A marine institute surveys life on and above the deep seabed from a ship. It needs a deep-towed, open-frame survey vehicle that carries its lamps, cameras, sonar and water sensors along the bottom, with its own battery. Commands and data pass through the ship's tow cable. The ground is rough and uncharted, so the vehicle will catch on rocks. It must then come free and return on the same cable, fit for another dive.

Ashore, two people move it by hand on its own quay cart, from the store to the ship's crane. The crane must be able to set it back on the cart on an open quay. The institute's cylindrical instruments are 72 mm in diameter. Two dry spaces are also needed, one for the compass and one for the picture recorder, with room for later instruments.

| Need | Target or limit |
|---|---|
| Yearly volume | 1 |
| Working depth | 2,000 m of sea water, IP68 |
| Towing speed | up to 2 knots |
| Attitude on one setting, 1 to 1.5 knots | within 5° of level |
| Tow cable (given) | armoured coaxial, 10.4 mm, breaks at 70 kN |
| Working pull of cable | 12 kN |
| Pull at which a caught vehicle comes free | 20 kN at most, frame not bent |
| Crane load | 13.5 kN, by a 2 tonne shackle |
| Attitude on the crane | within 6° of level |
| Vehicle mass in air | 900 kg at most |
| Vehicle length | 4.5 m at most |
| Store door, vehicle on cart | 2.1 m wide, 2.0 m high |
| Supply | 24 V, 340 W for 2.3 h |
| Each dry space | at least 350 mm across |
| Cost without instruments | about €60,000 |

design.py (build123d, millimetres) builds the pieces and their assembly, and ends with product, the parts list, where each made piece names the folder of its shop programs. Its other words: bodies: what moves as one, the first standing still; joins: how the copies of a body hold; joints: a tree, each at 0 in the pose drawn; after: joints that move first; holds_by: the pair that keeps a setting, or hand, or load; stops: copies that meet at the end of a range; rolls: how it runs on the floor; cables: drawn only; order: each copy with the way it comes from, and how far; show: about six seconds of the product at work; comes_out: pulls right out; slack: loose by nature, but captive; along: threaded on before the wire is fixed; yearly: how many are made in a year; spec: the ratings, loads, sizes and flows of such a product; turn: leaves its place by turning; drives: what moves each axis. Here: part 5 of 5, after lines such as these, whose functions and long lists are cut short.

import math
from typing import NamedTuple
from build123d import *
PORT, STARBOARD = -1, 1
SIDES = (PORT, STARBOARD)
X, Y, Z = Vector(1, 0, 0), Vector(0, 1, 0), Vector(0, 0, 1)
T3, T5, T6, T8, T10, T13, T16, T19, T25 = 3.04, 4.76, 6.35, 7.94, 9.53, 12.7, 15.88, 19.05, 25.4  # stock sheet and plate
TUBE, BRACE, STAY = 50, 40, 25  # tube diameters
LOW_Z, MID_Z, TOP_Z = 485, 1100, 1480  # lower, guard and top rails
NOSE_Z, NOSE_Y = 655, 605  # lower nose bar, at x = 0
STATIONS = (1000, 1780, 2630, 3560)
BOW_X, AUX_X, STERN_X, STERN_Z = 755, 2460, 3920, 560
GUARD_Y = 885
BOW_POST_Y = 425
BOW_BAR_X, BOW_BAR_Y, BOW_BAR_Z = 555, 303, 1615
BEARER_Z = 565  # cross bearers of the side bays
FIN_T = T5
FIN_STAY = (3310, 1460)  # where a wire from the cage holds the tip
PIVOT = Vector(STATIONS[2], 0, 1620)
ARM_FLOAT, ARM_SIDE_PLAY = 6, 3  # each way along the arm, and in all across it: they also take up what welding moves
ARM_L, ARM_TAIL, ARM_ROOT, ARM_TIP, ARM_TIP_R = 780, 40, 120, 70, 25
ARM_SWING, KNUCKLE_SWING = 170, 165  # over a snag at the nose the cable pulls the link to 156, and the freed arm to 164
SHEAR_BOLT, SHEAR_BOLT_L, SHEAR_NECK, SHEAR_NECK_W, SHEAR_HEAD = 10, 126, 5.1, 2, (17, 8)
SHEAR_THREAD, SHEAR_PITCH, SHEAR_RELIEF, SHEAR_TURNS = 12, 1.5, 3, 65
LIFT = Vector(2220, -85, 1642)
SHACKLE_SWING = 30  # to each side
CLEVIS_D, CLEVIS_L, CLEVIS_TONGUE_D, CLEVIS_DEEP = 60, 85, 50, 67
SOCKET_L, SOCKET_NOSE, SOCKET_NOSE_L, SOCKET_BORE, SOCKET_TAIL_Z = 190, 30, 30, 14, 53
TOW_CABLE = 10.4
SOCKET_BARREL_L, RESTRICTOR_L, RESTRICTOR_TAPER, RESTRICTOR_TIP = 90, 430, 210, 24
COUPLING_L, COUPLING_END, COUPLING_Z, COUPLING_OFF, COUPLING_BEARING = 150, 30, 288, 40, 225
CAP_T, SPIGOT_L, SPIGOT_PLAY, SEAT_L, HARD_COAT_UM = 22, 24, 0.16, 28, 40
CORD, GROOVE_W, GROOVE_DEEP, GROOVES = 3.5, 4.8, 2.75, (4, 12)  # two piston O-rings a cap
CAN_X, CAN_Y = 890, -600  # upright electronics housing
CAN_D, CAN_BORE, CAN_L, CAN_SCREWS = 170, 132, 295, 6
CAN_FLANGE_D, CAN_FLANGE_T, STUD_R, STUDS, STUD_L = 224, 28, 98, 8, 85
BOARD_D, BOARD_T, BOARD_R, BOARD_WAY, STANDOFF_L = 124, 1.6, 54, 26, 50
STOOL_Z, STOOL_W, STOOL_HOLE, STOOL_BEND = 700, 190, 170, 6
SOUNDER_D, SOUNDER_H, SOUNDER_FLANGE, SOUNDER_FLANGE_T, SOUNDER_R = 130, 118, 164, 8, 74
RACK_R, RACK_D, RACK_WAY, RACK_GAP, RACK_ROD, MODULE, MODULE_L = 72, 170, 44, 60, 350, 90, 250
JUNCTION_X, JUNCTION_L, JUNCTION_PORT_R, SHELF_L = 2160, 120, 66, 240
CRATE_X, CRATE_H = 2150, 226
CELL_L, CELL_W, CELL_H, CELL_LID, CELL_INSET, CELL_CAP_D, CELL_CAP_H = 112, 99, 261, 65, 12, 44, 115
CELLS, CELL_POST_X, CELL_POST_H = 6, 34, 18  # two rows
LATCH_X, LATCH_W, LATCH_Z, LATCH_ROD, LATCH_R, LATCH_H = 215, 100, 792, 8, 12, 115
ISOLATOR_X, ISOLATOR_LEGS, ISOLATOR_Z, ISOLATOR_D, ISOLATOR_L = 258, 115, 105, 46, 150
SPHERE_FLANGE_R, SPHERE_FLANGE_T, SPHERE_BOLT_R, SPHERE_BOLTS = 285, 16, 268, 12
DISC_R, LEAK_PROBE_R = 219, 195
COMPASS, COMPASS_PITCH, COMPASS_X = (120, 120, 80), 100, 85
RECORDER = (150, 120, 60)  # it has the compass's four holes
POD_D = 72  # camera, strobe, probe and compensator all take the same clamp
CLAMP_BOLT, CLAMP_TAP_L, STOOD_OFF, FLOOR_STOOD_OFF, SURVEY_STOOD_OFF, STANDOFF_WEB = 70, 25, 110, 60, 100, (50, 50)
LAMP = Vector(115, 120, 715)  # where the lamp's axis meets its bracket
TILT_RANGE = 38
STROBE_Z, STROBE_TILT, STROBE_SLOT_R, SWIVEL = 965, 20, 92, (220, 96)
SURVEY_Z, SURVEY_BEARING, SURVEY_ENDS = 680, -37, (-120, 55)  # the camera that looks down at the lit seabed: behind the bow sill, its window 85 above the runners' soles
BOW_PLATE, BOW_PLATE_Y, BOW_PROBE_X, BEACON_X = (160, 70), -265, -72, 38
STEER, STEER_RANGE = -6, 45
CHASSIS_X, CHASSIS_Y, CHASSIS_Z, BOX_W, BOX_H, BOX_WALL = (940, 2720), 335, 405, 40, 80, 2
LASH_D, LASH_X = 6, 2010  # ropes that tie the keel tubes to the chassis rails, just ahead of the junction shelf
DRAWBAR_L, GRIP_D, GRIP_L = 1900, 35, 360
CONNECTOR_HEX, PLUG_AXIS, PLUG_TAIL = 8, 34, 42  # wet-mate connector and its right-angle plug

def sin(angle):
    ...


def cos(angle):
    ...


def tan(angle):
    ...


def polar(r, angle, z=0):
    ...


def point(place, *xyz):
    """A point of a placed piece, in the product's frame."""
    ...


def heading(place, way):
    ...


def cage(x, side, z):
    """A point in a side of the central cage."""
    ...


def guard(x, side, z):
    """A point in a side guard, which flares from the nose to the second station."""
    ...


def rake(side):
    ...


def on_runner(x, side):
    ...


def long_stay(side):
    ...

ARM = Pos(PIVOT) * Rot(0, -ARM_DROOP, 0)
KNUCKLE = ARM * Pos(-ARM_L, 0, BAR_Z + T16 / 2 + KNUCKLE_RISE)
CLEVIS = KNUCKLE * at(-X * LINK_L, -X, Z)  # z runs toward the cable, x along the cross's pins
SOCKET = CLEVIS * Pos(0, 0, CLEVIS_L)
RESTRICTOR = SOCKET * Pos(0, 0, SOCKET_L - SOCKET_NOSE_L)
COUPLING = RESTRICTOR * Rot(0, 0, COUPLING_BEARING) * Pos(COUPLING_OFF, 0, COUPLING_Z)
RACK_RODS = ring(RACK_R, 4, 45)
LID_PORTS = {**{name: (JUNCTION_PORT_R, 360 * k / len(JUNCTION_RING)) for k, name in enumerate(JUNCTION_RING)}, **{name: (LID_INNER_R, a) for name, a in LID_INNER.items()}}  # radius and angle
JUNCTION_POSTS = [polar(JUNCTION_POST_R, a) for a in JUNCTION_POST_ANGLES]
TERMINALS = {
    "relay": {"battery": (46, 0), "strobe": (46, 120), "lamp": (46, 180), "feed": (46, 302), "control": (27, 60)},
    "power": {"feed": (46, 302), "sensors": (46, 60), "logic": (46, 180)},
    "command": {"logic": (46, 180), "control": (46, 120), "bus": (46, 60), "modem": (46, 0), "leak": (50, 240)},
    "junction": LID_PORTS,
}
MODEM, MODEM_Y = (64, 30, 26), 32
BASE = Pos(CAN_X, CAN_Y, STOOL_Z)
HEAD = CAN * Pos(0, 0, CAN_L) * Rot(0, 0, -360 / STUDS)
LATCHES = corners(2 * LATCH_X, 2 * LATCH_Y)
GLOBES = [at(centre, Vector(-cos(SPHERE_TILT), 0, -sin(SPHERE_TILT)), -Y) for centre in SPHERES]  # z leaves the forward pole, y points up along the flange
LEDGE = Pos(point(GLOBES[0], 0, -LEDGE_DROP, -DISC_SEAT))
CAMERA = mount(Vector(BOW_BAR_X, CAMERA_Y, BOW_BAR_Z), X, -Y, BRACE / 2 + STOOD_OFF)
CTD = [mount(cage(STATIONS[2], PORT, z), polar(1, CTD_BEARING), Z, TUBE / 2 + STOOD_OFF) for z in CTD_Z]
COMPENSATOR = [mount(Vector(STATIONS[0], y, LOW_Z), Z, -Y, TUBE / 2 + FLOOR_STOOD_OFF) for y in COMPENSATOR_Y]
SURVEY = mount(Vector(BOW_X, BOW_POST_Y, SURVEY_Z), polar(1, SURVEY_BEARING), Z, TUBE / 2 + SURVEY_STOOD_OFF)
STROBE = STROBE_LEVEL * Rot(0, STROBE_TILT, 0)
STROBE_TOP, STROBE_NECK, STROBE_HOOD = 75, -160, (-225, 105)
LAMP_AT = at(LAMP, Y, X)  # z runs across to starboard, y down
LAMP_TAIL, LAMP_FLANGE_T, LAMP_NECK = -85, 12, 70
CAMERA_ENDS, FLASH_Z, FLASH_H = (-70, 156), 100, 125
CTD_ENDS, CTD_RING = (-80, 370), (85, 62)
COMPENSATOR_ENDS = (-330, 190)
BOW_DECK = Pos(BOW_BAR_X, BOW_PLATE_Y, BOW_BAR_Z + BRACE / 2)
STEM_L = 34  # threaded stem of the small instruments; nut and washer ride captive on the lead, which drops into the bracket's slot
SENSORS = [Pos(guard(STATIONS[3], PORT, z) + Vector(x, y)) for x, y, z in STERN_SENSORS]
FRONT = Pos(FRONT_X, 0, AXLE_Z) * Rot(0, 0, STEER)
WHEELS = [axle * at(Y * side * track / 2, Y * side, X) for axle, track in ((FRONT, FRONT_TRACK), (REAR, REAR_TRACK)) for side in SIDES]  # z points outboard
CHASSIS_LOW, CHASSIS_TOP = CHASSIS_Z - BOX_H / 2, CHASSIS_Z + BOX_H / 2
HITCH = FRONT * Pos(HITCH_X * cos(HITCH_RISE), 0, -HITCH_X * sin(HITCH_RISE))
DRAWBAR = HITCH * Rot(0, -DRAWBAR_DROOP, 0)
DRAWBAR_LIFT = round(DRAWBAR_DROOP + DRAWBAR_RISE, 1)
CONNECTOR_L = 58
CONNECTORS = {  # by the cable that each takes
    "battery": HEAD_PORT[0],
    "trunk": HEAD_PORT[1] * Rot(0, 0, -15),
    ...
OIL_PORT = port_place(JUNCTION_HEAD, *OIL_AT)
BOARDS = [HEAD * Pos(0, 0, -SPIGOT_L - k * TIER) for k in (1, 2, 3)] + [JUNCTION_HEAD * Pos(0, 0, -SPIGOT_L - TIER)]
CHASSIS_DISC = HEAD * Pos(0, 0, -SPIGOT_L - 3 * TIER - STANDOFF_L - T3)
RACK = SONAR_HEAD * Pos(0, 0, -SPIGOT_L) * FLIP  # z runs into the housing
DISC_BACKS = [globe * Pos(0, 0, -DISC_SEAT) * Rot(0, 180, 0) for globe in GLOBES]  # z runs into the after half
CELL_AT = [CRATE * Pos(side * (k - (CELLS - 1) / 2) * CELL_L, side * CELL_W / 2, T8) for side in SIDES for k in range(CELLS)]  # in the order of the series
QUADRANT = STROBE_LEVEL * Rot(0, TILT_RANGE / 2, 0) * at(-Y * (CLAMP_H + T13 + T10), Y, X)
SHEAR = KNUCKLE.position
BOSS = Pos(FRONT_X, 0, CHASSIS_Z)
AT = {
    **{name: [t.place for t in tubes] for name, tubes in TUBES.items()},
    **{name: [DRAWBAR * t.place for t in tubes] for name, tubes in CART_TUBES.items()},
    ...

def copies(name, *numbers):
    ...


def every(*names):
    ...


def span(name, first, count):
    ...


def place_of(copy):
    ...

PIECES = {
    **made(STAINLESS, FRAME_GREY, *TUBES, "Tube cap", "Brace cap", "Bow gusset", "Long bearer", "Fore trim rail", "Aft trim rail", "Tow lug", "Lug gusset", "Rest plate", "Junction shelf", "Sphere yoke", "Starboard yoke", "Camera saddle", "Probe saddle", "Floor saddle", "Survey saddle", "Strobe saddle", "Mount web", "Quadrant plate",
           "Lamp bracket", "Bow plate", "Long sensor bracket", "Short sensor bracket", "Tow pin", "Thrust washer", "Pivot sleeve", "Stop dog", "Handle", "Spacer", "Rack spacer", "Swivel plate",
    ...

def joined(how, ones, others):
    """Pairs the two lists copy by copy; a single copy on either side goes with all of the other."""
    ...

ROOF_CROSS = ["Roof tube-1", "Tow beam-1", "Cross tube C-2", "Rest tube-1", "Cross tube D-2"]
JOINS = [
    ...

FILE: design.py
    *joined("press", every("Small cap seal", "Large cap seal"), [cap for cap in ("Foot cap-1", "Head cap-1", "Blind cap-1", "Sonar cap-1", "Blind cap-2", "Junction lid-1") for _ in GROOVES]),  # they only lie stretched in their grooves
    *joined("glue", every("Head stud", "Rack rod", "Handle post"), ["Electronics barrel-1"] * STUDS + ["Sonar cap-1"] * len(RACK_RODS) + ["Head cap-1"]),  # set with thread locker
    *joined("clamp", every("Clamp cap"), ["Bow camera-1", "CTD probe-1", "CTD probe-1", "Oil compensator-1", "Oil compensator-1", "Strobe-1", "Survey camera-1"]),
]


def put(names, way=None, travel=100):
    return [{"put": names, **({"from": way.normalized(), "travel": travel} if way is not None else {})}]


def put_by(names, *path):
    return [{"put": names, "path": list(path)}]


def fit(names, travel=40, own=Z):
    """Brings each copy in along an axis of its own; those that come the same way go together."""
    ways = {}
    for name in names:
        ways.setdefault(tuple(round(c, 4) + 0.0 for c in heading(place_of(name), own)), []).append(name)
    return [step for way, together in ways.items() for step in put(together, Vector(way), travel)]


def one_by_one(names, travel=40):
    return [step for name in names for step in fit([name], travel)]


def group(name, *steps):
    return [{"group": name, "steps": [s for some in steps for s in some]}]


def nutting(name, first=1, count=None, travel=40, how=fit):
    count = count or len(AT[f"{name} nut"])
    return how(span(f"{name} washer", len(AT[f"{name} washer"]) - len(AT[f"{name} nut"]) + first, count), travel) + how(span(f"{name} nut", first, count), travel)


def bolting(name, length, first=1, count=None, how=fit):
    count = count or len(AT[f"{name} bolt"])
    return how(span(f"{name} washer", first, count), 10) + how(span(f"{name} bolt", first, count), length + 5) + nutting(name, first, count, 25, how)


def ladder(name, rails, rungs, caps):
    return group(name, put(rails[:1]), put(rungs, Y), put(rails[1:], Y), fit(caps))


def side_panel(n, hand):
    side, posts = SIDES[n - 1], span("Guard post", 2 * n - 1, 2) + span("Fin post", 2 * n - 1, 2)
    spokes = [f"{hand} outrigger {k}-1" for k in "ABCD"] + [f"Cross bearer {k}-{n}" for k in "BC"] + [f"{hand} diagonal {k}-1" for k in "BC"] + [f"{hand} stern stay-1"]
    return fit(spokes, own=X) + group(f"{hand} guard", put([f"{hand} lower rail-1"]), put(posts, Z), put([f"{hand} guard rail-1"], Z), put(span("Fin sleeve", 4 * n - 3, 4), Y * side)) + put([f"@{hand} guard"], Y * side, 1200)


def closing(cap, name, seal, first_seal, *fitting):
    """Seals and fittings go on a cap before it goes in."""
    return group(name, put([cap]), fit(span(seal, first_seal, 1), 30, -Z), fit(span(seal, first_seal + 1, 1), 30, -Z), *fitting)


def connecting(first, count):
    return fit(span("Connector", first, count), CONNECTOR_L + 5) + fit(span("Back nut", first, count), 20)


def wheel_steps(n):
    out, inner, outer = heading(WHEELS[n - 1], Z), 2 * n - 1, 2 * n
    rings = [[f"Bearing outer ring-{k}", f"Bearing inner ring-{k}"] for k in (inner, outer)]
    return (group(f"wheel {n}", put([f"Hub-{n}"]), put(rings[0], -out), put([f"Bearing spacer-{n}"], out), put(rings[1], out), put([f"Rim half-{inner}"], -out), put([f"Tyre-{n}"], out, 160),
                  put([f"Rim half-{outer}"], out), bolting("Rim", 40, 4 * n - 3, 4))
            + put([f"@wheel {n}"], out, 200) + nutting("Axle", n, 1))


def clamping(*mounts):
    return [step for k in mounts for step in fit([f"Clamp cap-{k}"], 150, Y) + one_by_one(span("Clamp bolt", 2 * k - 1, 2), CLAMP_BOLT + 5)]


def sphere_steps(n, name, chassis, draw_back):
    """Closes a sphere round its chassis and hangs it on its yoke."""
    first, along = 4 * n - 3, heading(GLOBES[0], Y) * 300
    return (group(name, put([f"Hemisphere-{2 * n}"]), fit([f"Connector-{len(CONNECTORS) - 2 + n}"], CONNECTOR_L + 5), put([chassis], POLE, 200), fit(span("Disc screw", 3 * n - 2, 3)), put([f"Sphere seal-{n}", f"Outer sphere seal-{n}"], POLE),
                  put([f"Hemisphere-{2 * n - 1}"], POLE, 150), fit([f"Purge plug-{3 + n}"]), bolting("Flange", 50, SPHERE_BOLTS * (n - 1) + 1, SPHERE_BOLTS), fit(span("Anode", 2 + 2 * n, 2), 20))
            + fit(span("Yoke collar", first, 4), 10) + fit(span("Yoke collar", 8 + first, 4), 10) + put(span("Spacer", 12 + first, 4), -POLE) + put_by([f"@{name}"], -POLE * draw_back, Z * 900)
            + put_by(span("Yoke washer", first, 4), POLE * 10, along, Z * 700) + put_by(span("Yoke bolt", first, 4), POLE * 115, along, Z * 700) + nutting("Yoke", first, 4, 25, one_by_one))


AXLE_WAY, POLE = heading(FRONT, Y), heading(GLOBES[0], Z)
CART_ORDER = [
    *group("bolster", put(["Bolster-1"]), put(["Kingpin boss-1"], Z), put(["Steering peg-1"], -Z, 130)),
    *group("rear axle", put(["Rear axle-1"]), put(["Axle strut-1"], -Y, 120), put(["Axle strut-2"], Y, 120), fit(copies("Stub axle", 3, 4), 60)),
    *group("chassis", put(["@bolster"]), put(["Chassis rail-1"], -Y), put(["Chassis cross-1"], Z), put(["Chassis rail-2"], Y), fit(every("Rail cap")), put(every("Cradle", "Guide horn"), Z),
           put(every("Strut pad"), -Z), put(["@rear axle"], -Z)),
    *put(["@chassis"]),
    *fit(every("Kingpin bush")),
    *group("front axle", put(["Front axle-1"]), fit(copies("Stub axle", 1, 2), 60), put(["Kingpin-1"], Z), put(["Steering stop-1"], Z, 180), fit(every("Hitch lug"), own=-X)),
    *put(["@front axle"], -Z, 180),
    *fit(["Thrust washer-3"]),
    *fit(["Kingpin nut-1"]),
    *group("drawbar", put(["Drawbar-1"]), put(["Drawbar eye-1"], heading(DRAWBAR, X)), fit(every("Drawbar brace"), own=X), put(["Drawbar grip-1"], -heading(DRAWBAR, X)), fit(every("Grip cap"))),
    *put(["@drawbar"], -heading(DRAWBAR, X)),
    *fit(["Hitch pin-1"], 105),
    *fit(["Pin washer-1"], 20),
    *fit(["Split pin-3"]),
    *[step for n in (1, 2, 3, 4) for step in wheel_steps(n)],
]
FRAME_ORDER = group(
    "frame",
    ladder("floor", every("Keel tube"), [f"Cross tube {k}-1" for k in "ABCD"], span("Tube cap", 5, 4)),
    put(["@floor"]),
    put(["Junction shelf-1", *every("Floor saddle")], Z),
    fit(["Floor skid-1"], own=-X),
    put(every("Cage post"), Z),
    fit(every("Sphere rail"), 450),
    group("roof", put(["Port top rail-1"]), put(["Stern top rail-1"], X), put(ROOF_CROSS, Y), put(["Lifting beam-1"], Y, 600), put(["Starboard top rail-1"], Y), put(["Stern top rail-2"], Y + X / 4), fit(span("Tube cap", 9, 2))),
    put(["@roof"], Z),
    put(every("Tow lug", "Rest plate", "Lifting eye", "Shear lug"), Z),
    put(["Tapped lug-1"], Y),
    put(every("Lug gusset"), Z),
    fit(every("Probe saddle"), 300, -Y),
    put(["Mount web-1"], Y),
    put(["Quadrant plate-1"], Y),
    fit(every("Port long stay", "Starboard long stay"), 60, -X),
    group("bow", put(["Bow sill-1"]), put(every("Bow post"), Z), put(["Bow lintel-1"], Z), fit(every("Bow leg"), own=X), fit(every("Bow gusset"), own=X),
          put(["Bow bar-1"], Vector(BOW_BAR_X - BOW_X, 0, BOW_BAR_Z - TOP_Z)), fit(every("Brace cap")), put(["Bow plate-1"], Z), put(["Camera saddle-1"], X)),
    put(["@bow"], -X, 700),
    fit(["Survey saddle-1"], 150, -Y),
    put(["Sphere yoke-1"], -Y),
    put(["Starboard yoke-1"], Y),
    side_panel(1, "Port"),
    side_panel(2, "Starboard"),
    put_by(["Stool-1"], Z * 200, -X * 1200),
    put_by(every("Fore trim rail"), -X * 40, Z * 300, -X * 1900),
    put_by(every("Aft trim rail"), X * 40, Z * 100, X * 1400),
    fit(["Nose skid-1"], own=-X),
    group("nose", put(["Lower nose bar-1"]), put(every("Nose post"), rake(PORT) + rake(STARBOARD)), put(["Upper nose bar-1"], rake(PORT) + rake(STARBOARD)), fit(span("Tube cap", 1, 4)),
          put(["Lamp bracket-1"], LAMP - Vector(0, LAMP.Y, NOSE_Z))),
    put(["@nose"], -X, 300),
    put(every("Long bearer"), Z, 60),
    fit(every("Long sensor bracket", "Short sensor bracket"), 25, X),
) + put(["@frame"], Z, 300)
HOUSING_ORDER = [
    *closing("Blind cap-2", "junction foot", "Large cap seal", 5),
    *closing("Junction lid-1", "junction lid", "Large cap seal", 7, connecting(7, len(LID_PORTS)), fit(["Hose nipple-1", "Purge plug-2", "Anode-2"]), fit(span("Standoff", 13, len(JUNCTION_POSTS))), put(["Junction board-1"], -Z),
             fit(every("Board screw"))),
    *group("junction box", put(["Junction barrel-1"]), fit(span("Thread insert", 23, 16), 15), put(["@junction foot"], -Z), fit(span("Cap screw", 23, 8)), put(["@junction lid"], Z, 120), fit(span("Cap screw", 31, 8))),
    *put(["Insulating pad-2"], Z, 20),
    *put_by(["@junction box"], Z * 500, -X * 800, Z * 700),
    *fit(span("Foot collar", 5, 4), 10),
    *fit(span("Foot screw", 5, 4), 30),
    *put(every("Frame anode"), -Z),
    *bolting("Anode", 45),
    *put(every("Sonar saddle"), Z, 700),
    *one_by_one(span("Saddle washer", 1, 4), 10),
    *[step for k, way in enumerate((X, X, -X, -X), 1) for step in put_by([f"Saddle bolt-{k}"], Z * 47, way * 120, Z * 900)],
    *nutting("Saddle", travel=25),
    *put(every("Trim weight"), Z, 700),
    *bolting("Weight", 100),
    *closing("Blind cap-1", "sonar foot", "Large cap seal", 1, fit(["Anode-3"])),
    *closing("Sonar cap-1", "sonar head", "Large cap seal", 3, connecting(5, 2), fit(["Purge plug-3"]), fit(every("Rack rod")), fit(every("Rack spacer"), RACK_ROD), fit(["Rack disc-1"], RACK_ROD),
             fit(["Sonar transceiver-1"], RACK_ROD), fit(["Rack disc-2"]), nutting("Rack")),
    *group("sonar housing", put(["Sonar barrel-1"]), fit(span("Thread insert", 7, 16), 15), put(["@sonar foot"], -X), fit(span("Cap screw", 7, 8)), put(["@sonar head"], X, 400), fit(span("Cap screw", 15, 8))),
    *put_by(["@sonar housing"], Z * 115, X * 120, Z * 800),
    *put(every("Sonar strap"), Z, 700),
    *fit(every("Strap bolt"), 700),
    *group("handle", put(["Handle post-1"]), put(["Handle-1"], Z)),
    *group("modem tier", put(["Chassis disc-1"]), put(["Cable modem-1"], Z), fit(copies("Chassis screw", 4, 5))),
    *closing("Foot cap-1", "electronics foot", "Small cap seal", 1, put(["Leak probe-1"], Z)),
    *closing("Head cap-1", "electronics head", "Small cap seal", 3, connecting(1, 4), fit(["Purge plug-1", "Anode-1"]), put(["@handle"], Z),
             *[fit(span("Standoff", 3 * k + 1, 3)) + put([tier], -Z) for k, tier in enumerate(("Relay board-1", "Power board-1", "Command board-1", "@modem tier"))], fit(span("Chassis screw", 1, 3))),
    *group("electronics housing", put(["Electronics barrel-1"]), fit(span("Thread insert", 1, 6), 15), put(["@electronics foot"], -Z), fit(span("Cap screw", 1, 6)), fit(every("Head stud")), put(["@electronics head"], Z, 260), nutting("Head")),
    *group("baffled plate", put(["Base plate-1"]), put(["Baffle-1"], -X)),
    *group("upright unit", put(["@baffled plate"]), put(span("Spacer", 1, 4), Z), put(["Base shelf-1"], Z), put(span("Spacer", 5, 4), Z), put(["Base shelf-2"], Z), put(span("Spacer", 9, 4), Z),
           put(["Base top-1"], Z), fit(span("Base washer", 1, 4)), fit(every("Base bolt"), 165), put(["Insulating pad-1"], Z), put(["@electronics housing"], Z),
           fit(span("Foot collar", 1, 4), 160), fit(span("Foot screw", 1, 4), 160), put(["Echo sounder-1"], -Z, 150), fit(every("Sounder screw"))),
    *put_by(["@upright unit"], Z * 25, -Y * 20, X * 500, Z * 1000),
    *nutting("Base"),
]
BATTERY_ORDER = [
    *group("crate", put(["Crate floor-1"]), put(["Crate wall-1"], Z), put(["Crate wall-2"], Z), put(["Crate hook-1"], -Y), put(["Crate hook-2"], Y)),
    *put(["@crate"], Z, 1000),
    *fit(every("Crate screw"), 260),
    *nutting("Crate"),
    *[step for k in range(1, 2 * CELLS + 1) for step in put([f"Cell-{k}", f"Cell compensator-{k}"], Z, 1000)],
    *group("hold-down", put(["Hold-down-1"]), put(["Isolator-1"], Z), fit(every("Isolator washer"), 10), fit(every("Isolator screw"))),
    *put(every("Latch sleeve"), Z, 800),
    *put(["@hold-down"], Z, 800),
    *[step for k, p in enumerate(LATCHES, 1) for step in put_by([f"Latch bolt-{k}"], -Z * LATCH_H, Y * p.Y / 2, Z * 920)],
    *fit(every("Latch cushion"), 30),
    *nutting("Latch", travel=20),
]
SPHERE_ORDER = [
    *group("compass unit", put(["Compass shelf-1"]), fit(copies("Shelf washer", 1, 2), 10), fit(every("Shelf bolt"), 30), fit(["Compass-1"]), fit(every("Compass screw"))),
    *group("compass disc", put(["Sphere disc-1"]), put(["@compass unit"], -POLE), nutting("Shelf"), fit(["Leak probe-2"])),
    *sphere_steps(1, "port sphere", "@compass disc", 200),
    *group("recorder disc", put(["Sphere disc-2"]), fit(["Recorder-1", "Leak probe-3"]), fit(every("Recorder screw"))),
    *sphere_steps(2, "starboard sphere", "@recorder disc", 135),
]
INSTRUMENT_ORDER = [
    *put(["Bow camera-1"], X),
    *put(["CTD probe-1"], heading(CTD[0], Y), 120),
    *put_by(["Oil compensator-1"], -Y * 120, Z * 300, -X * 1300),
    *[step for name, out in (("Survey camera-1", 40), ("Clamp cap-7", 40), ("Clamp bolt-13", CLAMP_BOLT + 5), ("Clamp bolt-14", CLAMP_BOLT + 5)) for step in put_by([name], heading(SURVEY, Y) * out, Z * 400, -X * 1100)],
    *clamping(1, 2, 3, 4, 5),
    *fit(["Swivel dowel-1"], 25),
    *group("swivel", put(["Swivel plate-1"]), put(["Strobe saddle-1"], Y)),
    *group("strobe unit", put(["@swivel"]), put(["Strobe-1", "Strobe lamp-1"], Y), clamping(6)),
    *put_by(["@strobe unit"], Y * 12, X * 400, Z * 900),
    *one_by_one(every("Swivel washer"), 10),
    *one_by_one(every("Swivel screw"), 30),
    *put(every("Lamp body", "Lamp reflector", "Lamp bulb"), Y, 100),
    *fit(every("Lamp washer"), 10),
    *fit(every("Lamp screw"), 20),
    *fit(every("Bow probe", "Beacon aerial", "Depth gauge", "Altimeter")),
    *nutting("Stem"),
    *nutting("Aerial"),
    *put(["Fin-1"], -Y),
    *put(["Fin-2"], Y),
    *bolting("Fin", 70, how=one_by_one),
    *fit(every("Plug"), 25),
]
TOW_ORDER = [
    *put(["Rest pad-1"], Z),
    *group("tow arm", put(["Pivot sleeve-1"]), put(["Tow web-1"], -heading(ARM, X)), put(["Tow bar-1"], heading(ARM, Z)), put(["Stop dog-1"], -Y), put(["Stop dog-2"], Y),
           put(["Knuckle eye-1"], -Y), put(["Knuckle stop-1"], -heading(ARM, Z)), put(["Knuckle eye-2"], Y)),
    *group("bushed arm", put(["@tow arm"]), fit(every("Pivot bush")), put(["Link cheek-1"], heading(ARM, Z)), put(["Link cross-1"], heading(ARM, Z)), fit(["Trunnion-1"], 80), fit(every("Trunnion screw"), 20)),
    *put(["@bushed arm"], Z, 220),
    *put(["Tow pin-1"], -Y, 650),
    *fit(copies("Thrust washer", 1, 2)),
    *fit(every("Pivot nut")),
    *fit(copies("Split pin", 1, 2)),
    *fit(["Shear bolt-1"], SHEAR_BOLT_L + 5, -Z),
    *group("strapped coupling", put(["Cable coupling-1"]), fit(["Coupling strap-1"], own=-Z), fit(["Coupling strap-2"])),
    *group("termination", put(["Cable socket-1"]), fit(["Bend restrictor-1"]), put(["@strapped coupling"], heading(SOCKET, Z), 160), fit(["Socket cone-1"], 120, -Z), fit(["Clevis-1"], 50, -Z),
           fit(["Socket screw-1"], 15)),
    *put(["@termination"], heading(CLEVIS, Z), 70),
    *fit(["Link cheek-2"]),
    *bolting("Link", 80),
    *put(["Lifting shackle-1"], Z),
    *fit(["Lifting pin-1"], 60),
]

WHEEL_NAMES = ("front port wheel", "front starboard wheel", "rear port wheel", "rear starboard wheel")


def wheel_body(n):
    return ([f"Hub-{n}", f"Tyre-{n}"] + span("Rim half", 2 * n - 1, 2) + span("Bearing outer ring", 2 * n - 1, 2) + span("Rim bolt", 4 * n - 3, 4) + span("Rim nut", 4 * n - 3, 4)
            + span("Rim washer", 4 * n - 3, 4) + span("Rim washer", 4 * n + 13, 4))


BLACK, WHITE, GREY, RED = "black rubber", "#ece4da plastic", "#8f8890 plastic", "red plastic"
HEAT_PROOF = "white silicone"


def cable(d, finish, *route, bend=90):
    """A cable from corner to corner, with the corners rounded. A body's name in the route holds for the corners after it."""
    body, bodies, p = "frame", [], []
    for step in route:
        if isinstance(step, str):
            body = step
        else:
            bodies.append(body)
            p.append(Vector(step))
    ways = [(b - a).normalized() for a, b in zip(p, p[1:])]
    runs = [(b - a).length for a, b in zip(p, p[1:])]
    wants = [0] + [bend * tan(a.get_angle(b) / 2) for a, b in zip(ways, ways[1:])] + [0]
    through = [[bodies[0], p[0], ways[0]]]
    for k in range(1, len(p) - 1):
        back = wants[k] * min(1, 0.94 * runs[k - 1] / (wants[k - 1] + wants[k]), 0.94 * runs[k] / (wants[k] + wants[k + 1]))
        through += [[bodies[k], p[k] - ways[k - 1] * back, ways[k - 1]], [bodies[k], p[k] + ways[k] * back, ways[k]]]
    return {"d": d, "finish": finish, "through": through + [[bodies[-1], p[-1], ways[-1]]]}


def from_plug(name, straight=70):
    return [point(CONNECTORS[name], PLUG_TAIL + run, 0, PLUG_AXIS) for run in (0, straight)]


def to_plug(name, straight=70):
    return from_plug(name, straight)[::-1]


def behind(name, z):
    """A point on the wet connector's axis, inside its housing."""
    return point(CONNECTORS[name], 0, 0, -z)


def landing(board, name, z=0):
    return point(BOARDS[list(TERMINALS).index(board)], polar(*TERMINALS[board][name], BOARD_T + z))


def board_wire(board, name, lane):
    """From a terminal up and over to its lane through the boards' middle holes."""
    top = landing(board, name, WIRE_ARCH)
    way = point(HEAD, polar(6, lane))
    return [landing(board, name), top, Vector(way.X, way.Y, top.Z)]


def cell_post(k, end, z=0):
    """Post end (+1 or -1, along the series) of cell k."""
    way = -1 if k < CELLS else 1
    return point(CELL_AT[k], way * end * CELL_POST_X, 0, CELL_H + CELL_LID + CELL_POST_H + z)


def along_keel(x, side, lane):
    """On the floor's tubes, in a lane inboard of a keel tube's posts."""
    return cage(x, side, LOW_Z + TUBE / 2 + 7) - Y * side * (TUBE / 2 + 8 + 11 * lane)


def along_stay(x):
    """Tied inboard of the starboard long stay."""
    front, post = long_stay(STARBOARD).nodes
    return front + (post - front) * ((x - front.X) / (post.X - front.X)) - Y * (STAY / 2 + 6)


def bow_harness(lane):
    """Down the starboard bow leg and post, aft along the guard rail, down a guard post and across the floor."""
    leg, step = Vector(BOW_X + 40, BOW_POST_Y + 14 - 11 * lane), 11 * lane
    post = guard(STATIONS[1], STARBOARD, 0) - Vector(36, 36 + step)
    return [Vector(BOW_BAR_X + 60, BOW_BAR_Y - 20 - step, BOW_BAR_Z - 10), leg + Z * (TOP_Z + 25), leg + Z * (MID_Z + step), guard(STATIONS[0] + 200, STARBOARD, MID_Z + step) - Y * 34,
            post + Z * (MID_Z + step), post + Vector(-step, 0, BEARER_Z + 50), Vector(post.X - 30 - step, 470, BEARER_Z + 50), Vector(post.X - 30 - step, 230 - 5 * step, BEARER_Z + 35)]


def leak_wire(n, *route):
    """From the probe at the foot of a sphere's disc."""
    return cable(2, GREY, *[point(DISC_BACKS[n], 0, -LEAK_PROBE_R + y, z) for y, z in ((0, 8), (0, 25), (60, 25))], *route, bend=12)


def coil(angle):
    """Two turns of cord: each arches over the drawbar and comes back under it along the ground."""
    turn, rise = int(angle // 360), sin(angle)
    z = (190, 125)[turn] * rise if rise > 0 else 14 * turn
    return point(COIL, -(385 + 60 * turn * (angle % 360 > 80)) * cos(angle), rise * (15 if rise > 0 else 230 + 45 * turn), CORD_R + z)


def lashing(side):
    """Round a keel tube and the chassis rail below it; the knot, under the rail, is left out."""
    y, low, top = abs(cage(LASH_X, side, LOW_Z).Y), CHASSIS_LOW - 6, LOW_Z + TUBE / 2 + 6
    inner, outer = CHASSIS_Y - BOX_W / 2 - 10, y + TUBE / 2 + 8
    route = [(CHASSIS_Y + 2, low), (outer, low), (outer, LOW_Z + 13), (y + 13, top), (y - 13, top), (inner, LOW_Z + 13), (inner, low), (CHASSIS_Y - 2, low)]
    return [Vector(LASH_X, side * across, z) for across, z in route]


WIRE_ARCH = 30
ISOLATOR_AT = AT["Isolator"][0] * Pos(0, 0, ISOLATOR_Z)
STROBE_TAIL, TOW_TAIL = STROBE * Pos(0, 0, STROBE_TOP + 14), SOCKET * Pos(0, 0, SOCKET_TAIL_Z)
POST_A = [cage(STATIONS[0], side, 0) - Vector(TUBE / 2 + 14, side * (TUBE / 2 + 10)) for side in SIDES]
FIN_POST = guard(STATIONS[3], PORT, 0) + Y * (TUBE / 2 + 12)
FLOOR_Z, PLUG_Z = LOW_Z + TUBE / 2 + 7, from_plug("to tow")[0].Z
CORD_R, COIL = 6, Pos(120, 200, 0) * Rot(0, 0, -61)

# Supply rails. Every cable to a unit has its supply pair and its signal cores in one jacket.
# - 24 V, 14 A: twelve 125 Ah cells in series, through the isolating plug with its 16 A fuse, to the relay board ("battery").
#   Relay K1 gives the lamp 10.4 A, and 92 A as it lights ("lamp"); relay K2 gives the strobe 1 A ("strobe"). The power board takes 3.2 A behind a 7.5 A fuse ("feed"),
#   and parts it into three rails, each behind a fuse of its own. The survey camera's shutter fires the strobe by a sync lead of its own.
# - Outboard 24 V, 2.3 A, 4 A fuse: down the "trunk" to the junction board, and there by a 2 A fuse each to the sonar (1.3 A, "sonar line"), the bow camera (0.5 A),
#   the survey camera (0.2 A) and the recorder (0.25 A).
# - Outboard 12 V, 0.7 A, from a converter of its own that limits at 4 A or more: down the "trunk", and by a 1 A fuse each to the compass, CTD, fluorometer, depth gauge and altimeter.
#   A flooded plug or a chafed lead thus blows its own fuse only, and two resistors in each unit's stub keep it from shorting the bus.
# - Inboard 12 V, 0.3 A, and 5 V, 0.1 A, from a second converter, which a diode and a capacitor carry through the dip while a fuse blows: for the modem and the command
#   board only ("logic"). This reads the leak probe and, by its second UART, the bus of the sensors and of the cameras' and recorder's commands ("bus").
# - The sonar's echoes (20 kB/s) have a pair of their own to the modem's RS-485 port. The modem sends them and the sensors' data by the "trunk" and the junction board up the tow cable
# - Stop: pulling the isolating plug cuts everything; when commands cease, the command board drops both relays ("control").
# Along the tubes the cables are tied every 200 mm; the ties, and the ferrules of the hose and the stays, are left out
CABLES = [
    # battery
    *[cable(5, BLACK, cell_post(k, 1), cell_post(k, 1, 22), cell_post(k + 1, -1, 22), cell_post(k + 1, -1), bend=22) for k in range(2 * CELLS - 1)],
    *[cable(6, finish, cell_post(k, end), cell_post(k, end, rise), cell_post(k, end, rise) + X * out, point(ISOLATOR_AT, ISOLATOR_L / 2 + out - 15, 0, z), point(ISOLATOR_AT, ISOLATOR_L / 2, 0, z), bend=22)
      for finish, k, end, rise, out, z in ((RED, 0, -1, 38, 55, -9), (BLACK, 2 * CELLS - 1, 1, 56, 80, 9))],
    cable(10, BLACK, point(ISOLATOR_AT, -ISOLATOR_L / 2, 0, 0), point(ISOLATOR_AT, -ISOLATOR_L / 2 - 70, 0, 0), guard(CRATE_X + 20, PORT, MID_Z) + Y * 32, guard(STATIONS[1] + 90, PORT, MID_Z) + Y * 32,
          guard(STATIONS[1], PORT, MID_Z - 12) + Y * 44, guard(STATIONS[1] - 110, PORT, MID_Z) + Y * 34, guard(STATIONS[0] + 130, PORT, MID_Z) + Y * 32, *to_plug("battery")),
    # from the electronics housing
    cable(12, BLACK, *from_plug("trunk"), (1190, -560, 1060), (1480, -460, 940), (1740, -300, 860), *to_plug("to trunk", 200), bend=250),
    cable(9, HEAT_PROOF, *from_plug("lamp", 75), (850, -485, 1080), (790, -490, 1060), (780, -490, 920), (860, -480, 900), (830, -478, 600), (700, -478, 565), on_runner(640, PORT) + Y * 34, on_runner(50, PORT) + Y * 34,
          (32, -420, NOSE_Z), (32, -130, NOSE_Z), "lamp", point(LAMP_AT, 0, 0, LAMP_TAIL - 60), point(LAMP_AT, 0, 0, LAMP_TAIL)),
    cable(8, WHITE, *from_plug("strobe"), POST_A[0] + Z * 1100, POST_A[0] + Vector(0, 55, 740), (920, -340, FLOOR_Z + 40), (920, 420, FLOOR_Z + 40), POST_A[1] + Z * 720, POST_A[1] + Z * 1000, (800, 600, 1040), (850, 660, 1160),
          "strobe", point(STROBE_TAIL, 0, 0, 100), STROBE_TAIL.position),
    # the armoured tow cable, drawn broken off on its way to the ship; its core leaves the socket slack, and goes by a coil to the coupling
    cable(TOW_CABLE, GREY, "cable end", point(SOCKET, 0, 0, SOCKET_TAIL_Z + 14), point(RESTRICTOR, 0, 0, RESTRICTOR_L + 120)),
    cable(4, WHITE, "cable end", point(TOW_TAIL, 0, 0, 14), TOW_TAIL.position, point(TOW_TAIL, 0, -CLEVIS_D / 2, 0), bend=13),
    cable(9, WHITE, "cable end", point(TOW_TAIL, 0, -CLEVIS_D / 2, 0), point(TOW_TAIL, 0, -80, 0), (1440, -80, 1618), (1380, -75, 1570), (1460, -80, 1520), (1600, -90, 1520), (1660, -100, 1570), (1590, -110, 1615),
          (1400, -105, 1610), point(COUPLING, 0, 0, -70), COUPLING.position),
    # the vehicle's own lead: from the coupling, over the knuckle, along the arm, and down by a slack loop at the pivot
    cable(9, WHITE, "cable end", point(COUPLING, 0, 0, COUPLING_L), point(COUPLING, 0, 0, COUPLING_L + 60), point(RESTRICTOR, -30, 50, COUPLING_Z + COUPLING_L + 60), point(RESTRICTOR, -5, 32, COUPLING_Z - 40),
          point(SOCKET, 0, 42, SOCKET_BARREL_L), point(CLEVIS, 10, 60, 0), "tow arm", point(KNUCKLE, 0, 95, 55), point(KNUCKLE, 130, 70, -35), point(ARM, -ARM_L + 250, 16, 20), point(ARM, -160, 16, 20),
          point(ARM, -70, 50, -30), "frame", (PIVOT.X - 75, 40, 1400), (PIVOT.X - 90, -60, 1270), (PIVOT.X - 70, 80, 1200), cage(STATIONS[2], STARBOARD, 1300) - Vector(40, 50),
          cage(STATIONS[2], STARBOARD, 1150) - Vector(20, 34), cage(STATIONS[2], STARBOARD, PLUG_Z) - Vector(20, 34), *to_plug("to tow", 160)),
    # from the junction box
    cable(10, BLACK, *from_plug("to sonar", 110), (2350, 420, PLUG_Z), (2350, 800, PLUG_Z), *to_plug("sonar line", 130)),
    cable(8, WHITE, *from_plug("sounder", 110), (2000, 250, 600), along_keel(1850, STARBOARD, 1) + Z * 30, (1600, -250, 600), (1250, -600, 640), (1060, CAN_Y, STOOL_Z + 28), point(BASE, SOUNDER_D / 2, 0, 28), bend=150),
    cable(8, BLACK, *[point(CAMERA, 0, -y, CAMERA_ENDS[0] + 25) for y in (POD_D / 2, STOOD_OFF - 12)], (BOW_BAR_X + 32, 60, BOW_BAR_Z), *bow_harness(0), *to_plug("to camera", 110)),
    cable(8, BLACK, *[point(SURVEY, 0, 0, SURVEY_ENDS[1] + z) for z in (14, 80)], along_stay(1120), along_stay(JUNCTION_X - 120), *to_plug("to survey camera", 170)),
    cable(6, BLACK, *[point(SURVEY, 24, 0, SURVEY_ENDS[1] + z) for z in (0, 110)], POST_A[1] + Vector(-12, 0, 900), POST_A[1] + Vector(-12, 0, 990), (790, 600, 1025), (850, 685, 1150),
          "strobe", *[point(STROBE, 0, 26, STROBE_TOP + z) for z in (90, -8)]),  # sync lead
    cable(6, GREY, point(BOW_DECK, BOW_PROBE_X, 0, T6 - STEM_L), point(BOW_DECK, BOW_PROBE_X, 0, -STEM_L - 50), (BOW_BAR_X, -100, BOW_BAR_Z - 28), (BOW_BAR_X + 15, 200, BOW_BAR_Z - 28), *bow_harness(1), *to_plug("to bow probe", 110)),
    cable(6, WHITE, point(CAMERA, 0, 0, CAMERA_ENDS[1] + 26), point(CAMERA, 0, 0, CAMERA_ENDS[1] + 60), (800, -390, 1585), (900, -350, 1620), (820, -320, 1710), point(CAMERA, -FLASH_H - 40, 45, FLASH_Z),
          point(CAMERA, -FLASH_H - 40, 0, FLASH_Z), point(CAMERA, -FLASH_H, 0, FLASH_Z)),
    cable(8, GREY, point(CTD[0], 0, 0, CTD_ENDS[0]), point(CTD[0], 0, 0, CTD_ENDS[0] - 110), (2640, -380, 880), (2500, -380, PLUG_Z), (2150, -260, PLUG_Z), *to_plug("to ctd", 90)),
    cable(8, BLACK, *from_plug("sphere"), cage(STATIONS[3] + 36, PORT, 1000) + Y * 20, cage(STATIONS[3] + 36, PORT, FLOOR_Z + 60) + Y * 60, along_keel(STATIONS[3] - 90, PORT, 2), along_keel(STATIONS[2] - 60, PORT, 2), *to_plug("to sphere", 130)),
    cable(8, BLACK, *from_plug("recorder"), cage(STATIONS[3] + 36, STARBOARD, 1000) - Y * 20, cage(STATIONS[3] + 36, STARBOARD, FLOOR_Z + 60) - Y * 60, along_keel(STATIONS[3] - 90, STARBOARD, 0), along_keel(STATIONS[2] + 150, STARBOARD, 0),
          along_keel(STATIONS[2] - 20, PORT, 3), (2420, -200, 600), (2250, -290, PLUG_Z - 30), *to_plug("to recorder", 170)),
    cable(6, WHITE, point(SENSORS[0], 0, 0, STEM_L), point(SENSORS[0], 0, 0, STEM_L + 30), (3885, -830, 1025), (3840, -830, 1072), FIN_POST + Vector(40, 5, 1060), FIN_POST + Vector(-25, 0, 1030), FIN_POST + Vector(-25, 0, FLOOR_Z + 12),
          along_keel(STATIONS[3] - 50, PORT, 0) + Z * 12 - Y * 90, along_keel(STATIONS[3] - 220, PORT, 0), along_keel(STATIONS[2] - 60, PORT, 0), (2300, -210, PLUG_Z), *to_plug("to depth gauge")),
    cable(6, GREY, point(SENSORS[1], 0, 0, STEM_L), point(SENSORS[1], 0, 0, STEM_L + 45), FIN_POST + Vector(-45, 30, 880), FIN_POST + Vector(-50, -10, 800), FIN_POST + Vector(-50, -10, FLOOR_Z), along_keel(STATIONS[3] - 110, PORT, 1) - Y * 110,
          along_keel(STATIONS[3] - 300, PORT, 1) + Z * 12, along_keel(STATIONS[2] - 60, PORT, 1), *to_plug("to altimeter", 130)),
    cable(14, BLACK, point(COMPENSATOR[0], 0, 0, COMPENSATOR_ENDS[1]), point(COMPENSATOR[0], 0, 0, COMPENSATOR_ENDS[1] + 80), (1200, -170, 560), (1700, -40, 560), (1960, 0, 790), point(OIL_PORT, 0, 0, PLUG_AXIS + 80),
          point(OIL_PORT, 0, 0, PLUG_AXIS)),  # oil hose
    # inside the housings
    *[cable(5, RED, behind(name, CONNECTOR_L), landing("relay", name)) for name in ("battery", "strobe", "lamp")],
    cable(3, RED, *board_wire("relay", "feed", 300), *board_wire("power", "feed", 300)[::-1], bend=11),
    cable(3, GREY, *board_wire("relay", "control", 120), *board_wire("command", "control", 120)[::-1], bend=11),
    cable(3, RED, *board_wire("power", "logic", 200), *board_wire("command", "logic", 200)[::-1], bend=11),
    *[cable(3, GREY, behind("trunk", CONNECTOR_L) + X * off, behind("trunk", CAP_T + SPIGOT_L + 25 + off) + X * off, point(HEAD, polar(6, lane, -SPIGOT_L - 25 - off)), *board_wire(board, name, lane)[::-1], bend=11)
      for board, name, lane, off in (("power", "sensors", 0, 2), ("command", "bus", 60, -2))],
    cable(3, GREY, *board_wire("command", "modem", 0), point(CHASSIS_DISC, 6, 0, T3 + MODEM[2] / 2), point(CHASSIS_DISC, 6, MODEM_Y - MODEM[1] / 2, T3 + MODEM[2] / 2), bend=11),
    cable(2, GREY, *board_wire("command", "leak", 250), point(HEAD, polar(6, 250, SPIGOT_L + 8 - CAN_L)), bend=11),
    *[cable(4, GREY, behind(name, CONNECTOR_L), behind(name, CAP_T + SPIGOT_L + 28), point(RACK, -5, side * 8, RACK_GAP - 16), point(RACK, -5, side * 8, RACK_GAP), bend=16) for name, side in (("sounder", -1), ("sonar line", 1))],
    *[cable(4, GREY, behind(name, CONNECTOR_L), landing("junction", name)) for name in LID_PORTS],
    cable(4, GREY, behind("sphere", CONNECTOR_L), behind("sphere", 90), point(LEDGE, 50, -60, 160), point(LEDGE, 40, -150, 80), *[point(LEDGE, COMPASS_X, -y, COMPASS[2] / 2) for y in (130, COMPASS[1] / 2)], bend=40),
    cable(4, GREY, behind("recorder", CONNECTOR_L), point(DISC_BACKS[1], 0, 0, RECORDER[2])),
    leak_wire(0, *[point(LEDGE, COMPASS_X, y, T5 + 20) for y in (100, COMPASS[1] / 2)]),
    leak_wire(1, point(DISC_BACKS[1], 0, -RECORDER[1] / 2, 25)),
    # a wire stay from the head of each last cage post, through the fin
    *[cable(2, "stainless steel", cage(STATIONS[3], side, FIN_STAY[1] - 15) + Y * side * TUBE / 2, *[(FIN_STAY[0], side * (GUARD_Y + TUBE / 2 + y), FIN_STAY[1]) for y in (-12, FIN_T + 2)], bend=20) for side in SIDES],
    # a rope on each side ties the vehicle to its cart; both are cast off before the crane lifts
    *[cable(LASH_D, WHITE, *lashing(side), bend=20) for side in SIDES],
    # a hauling cord, coiled over the drawbar and tied to its grip
    cable(2 * CORD_R, WHITE, "drawbar", point(DRAWBAR, -DRAWBAR_L, GRIP_L / 2 + T3, 0), point(DRAWBAR, -DRAWBAR_L, GRIP_L / 2 + 150, 0), (-250, 680, CORD_R), *[coil(a) for a in range(0, 691, 30)],
          *[point(DRAWBAR, run - DRAWBAR_L, GRIP_L / 2 - 12, 0) for run in (120, GRIP_D / 2)], bend=400),
]

product = {
    "name": "Deep-towed open-frame survey vehicle on its quay cart",
    "yearly": 1,
    "pieces": PIECES,
    "bodies": {
        "frame": every("Chassis rail"),
        "tow arm": every("Pivot sleeve", "Tow bar", "Tow web", "Stop dog", "Pivot bush", "Knuckle eye", "Knuckle stop", "Trunnion", "Trunnion screw", "Tow pin", "Pivot nut") + copies("Thrust washer", 1, 2) + copies("Split pin", 1, 2),
        "shear bolt": every("Shear bolt"),
        "link": every("Link cross"),
        "lifting shackle": every("Lifting shackle", "Lifting pin"),
        "cable end": every("Link cheek", "Link bolt", "Link washer", "Link nut", "Clevis", "Cable socket", "Socket cone", "Socket screw", "Bend restrictor", "Cable coupling", "Coupling strap"),
        "lamp": every("Lamp body", "Lamp reflector", "Lamp bulb", "Lamp washer", "Lamp screw"),
        "strobe": every("Strobe", "Strobe lamp", "Swivel plate", "Strobe saddle") + ["Clamp cap-6"] + copies("Clamp bolt", 11, 12),
        "front axle": every("Front axle", "Kingpin", "Steering stop", "Hitch lug", "Hitch pin", "Kingpin nut") + ["Thrust washer-3", "Pin washer-1", "Split pin-3"] + span("Bearing inner ring", 1, 4)
                      + [f"{name}-{n}" for name in ("Stub axle", "Bearing spacer", "Axle washer", "Axle nut") for n in (1, 2)],
        "drawbar": every("Drawbar", "Drawbar eye", "Drawbar grip", "Grip cap", "Drawbar brace"),
        **{name: wheel_body(n) for n, name in enumerate(WHEEL_NAMES, 1)},
    },
    "joins": JOINS,

    "joints": [
        {"name": "tow pivot", "type": "turn-slide", "on": "frame", "moves": "tow arm", "at": PIVOT, "axis": -X, "about": Y, "range": {"slide": [-ARM_FLOAT, ARM_FLOAT], "turn": [0, ARM_SWING]}, "holds_by": "load",
         "after": {"shear bolt": 360 * SHEAR_TURNS}},
        {"name": "shear bolt", "type": "screw", "on": "frame", "moves": "shear bolt", "at": SHEAR, "axis": Y, "pitch": SHEAR_PITCH, "range": [0, 360 * SHEAR_TURNS], "comes_out": True},
        {"name": "knuckle", "type": "hinge", "on": "tow arm", "moves": "link", "at": KNUCKLE.position, "axis": Y, "range": [0, KNUCKLE_SWING], "holds_by": "load"},
        {"name": "shackle", "type": "hinge", "on": "link", "moves": "cable end", "at": KNUCKLE.position, "axis": heading(KNUCKLE, Z), "range": [-SHACKLE_SWING, SHACKLE_SWING], "holds_by": "load"},
        {"name": "lifting shackle", "type": "hinge", "on": "frame", "moves": "lifting shackle", "at": LIFT, "axis": Y, "slack": True},
        {"name": "lamp tilt", "type": "hinge", "on": "frame", "moves": "lamp", "at": LAMP, "axis": Y, "range": [0, TILT_RANGE], "holds_by": ["Lamp body-1", "Lamp bracket-1"]},
        {"name": "strobe tilt", "type": "hinge", "on": "frame", "moves": "strobe", "at": QUADRANT.position, "axis": Y, "range": [-STROBE_TILT, TILT_RANGE - STROBE_TILT],
         "holds_by": ["Swivel plate-1", "Quadrant plate-1"]},
        {"name": "steering", "type": "hinge", "on": "frame", "moves": "front axle", "at": BOSS.position, "axis": Z, "range": [-STEER_RANGE - STEER, STEER_RANGE - STEER], "holds_by": "hand"},
        {"name": "drawbar lift", "type": "hinge", "on": "front axle", "moves": "drawbar", "at": HITCH.position, "axis": AXLE_WAY, "range": [0, DRAWBAR_LIFT], "holds_by": "hand"},
        *[{"name": name, "type": "hinge", "on": on, "moves": name, "at": w.position, "axis": axis} for name, w, on, axis in zip(WHEEL_NAMES, WHEELS, ["front axle"] * 2 + ["frame"] * 2, [AXLE_WAY] * 2 + [Y] * 2)],
    ],
    "stops": [
        *[{"joint": "tow pivot.slide", "at": side * ARM_FLOAT, "between": ["Tow pin-1", "Tow lug-1"]} for side in SIDES],
        {"joint": "tow pivot.turn", "at": 0, "between": ["Tow web-1", "Rest pad-1"]},
        {"joint": "tow pivot.turn", "at": ARM_SWING, "between": ["Stop dog-1", "Lug gusset-1"]},
        *[{"joint": "shackle", "at": side * SHACKLE_SWING, "between": ["Link cheek-1", f"Knuckle eye-{n}"]} for n, side in zip((2, 1), SIDES)],
        {"joint": "knuckle", "at": 0, "between": ["Link cheek-1", "Knuckle stop-1"]},
        {"joint": "knuckle", "at": KNUCKLE_SWING, "between": ["Link cheek-2", "Tow bar-1"]},
        *[{"joint": "lamp tilt", "at": end, "between": ["Lamp screw-1", "Lamp bracket-1"]} for end in (0, TILT_RANGE)],
        *[{"joint": "strobe tilt", "at": end - STROBE_TILT, "between": ["Swivel plate-1", "Swivel screw-1"]} for end in (0, TILT_RANGE)],
        *[{"joint": "steering", "at": side * STEER_RANGE - STEER, "between": ["Steering stop-1", "Steering peg-1"]} for side in SIDES],
        {"joint": "drawbar lift", "at": DRAWBAR_LIFT, "between": ["Drawbar-1", "Lower nose bar-1"]},
    ],
    "drives": [],  # the ship tows it and hands pull the cart: no axis has a motor
    "rolls": {"along": -X, "wheels": [[name, f"Tyre-{n}"] for n, name in enumerate(WHEEL_NAMES, 1)]},
    "cables": CABLES,
    "order": CART_ORDER + FRAME_ORDER + HOUSING_ORDER + BATTERY_ORDER + SPHERE_ORDER + INSTRUMENT_ORDER + TOW_ORDER,
    "show": [
        {"move": {"drawbar lift": 20, "steering": -STEER}, "seconds": 0.8},
        {"move": {"roll": 600}, "seconds": 1.1},
        {"move": {"steering": 25, "lamp tilt": 30, "strobe tilt": 15}, "seconds": 0.6},
        {"move": {"knuckle": 90, "shackle": 15}, "seconds": 1},
        {"light": True, "seconds": 0.3},
        {"move": {"shackle": -15}, "seconds": 0.5},
        {"move": {"shear bolt": 360 * SHEAR_TURNS, "shackle": 0}, "seconds": 0.5},
        {"move": {"tow pivot.turn": 118, "knuckle": 0}, "seconds": 1.4},
    ],
    # The mass is an estimate for such a vehicle with its cart; the pieces come to 765 kg of vehicle and 85 kg of cart. The cable's working load is
    # 2.5 times the vehicle's weight in water, and is tried along the arm, at 30 degrees and upright; the lifting eye's is 1.8 times its weight in air.
    # The frame floods; the IP number stands for the housings, cells and plugs, which work 2,000 m down
    "spec": {"grams": 740000, "volts": 24, "watts": 340, "run_hours": 2.3, "ip": 68,
             "loads": [{"on": "Cable socket-1", "newtons": 12000, "way": heading(SOCKET, Z)}, *[{"on": "Trunnion-1", "newtons": 12000, "way": Vector(-cos(a), 0, sin(a))} for a in (30, 90)],
                       {"on": "Lifting eye-1", "newtons": 13500, "way": Z, "at": LIFT}, {"in": "Junction barrel-1", "bar": 0.55}]},
}
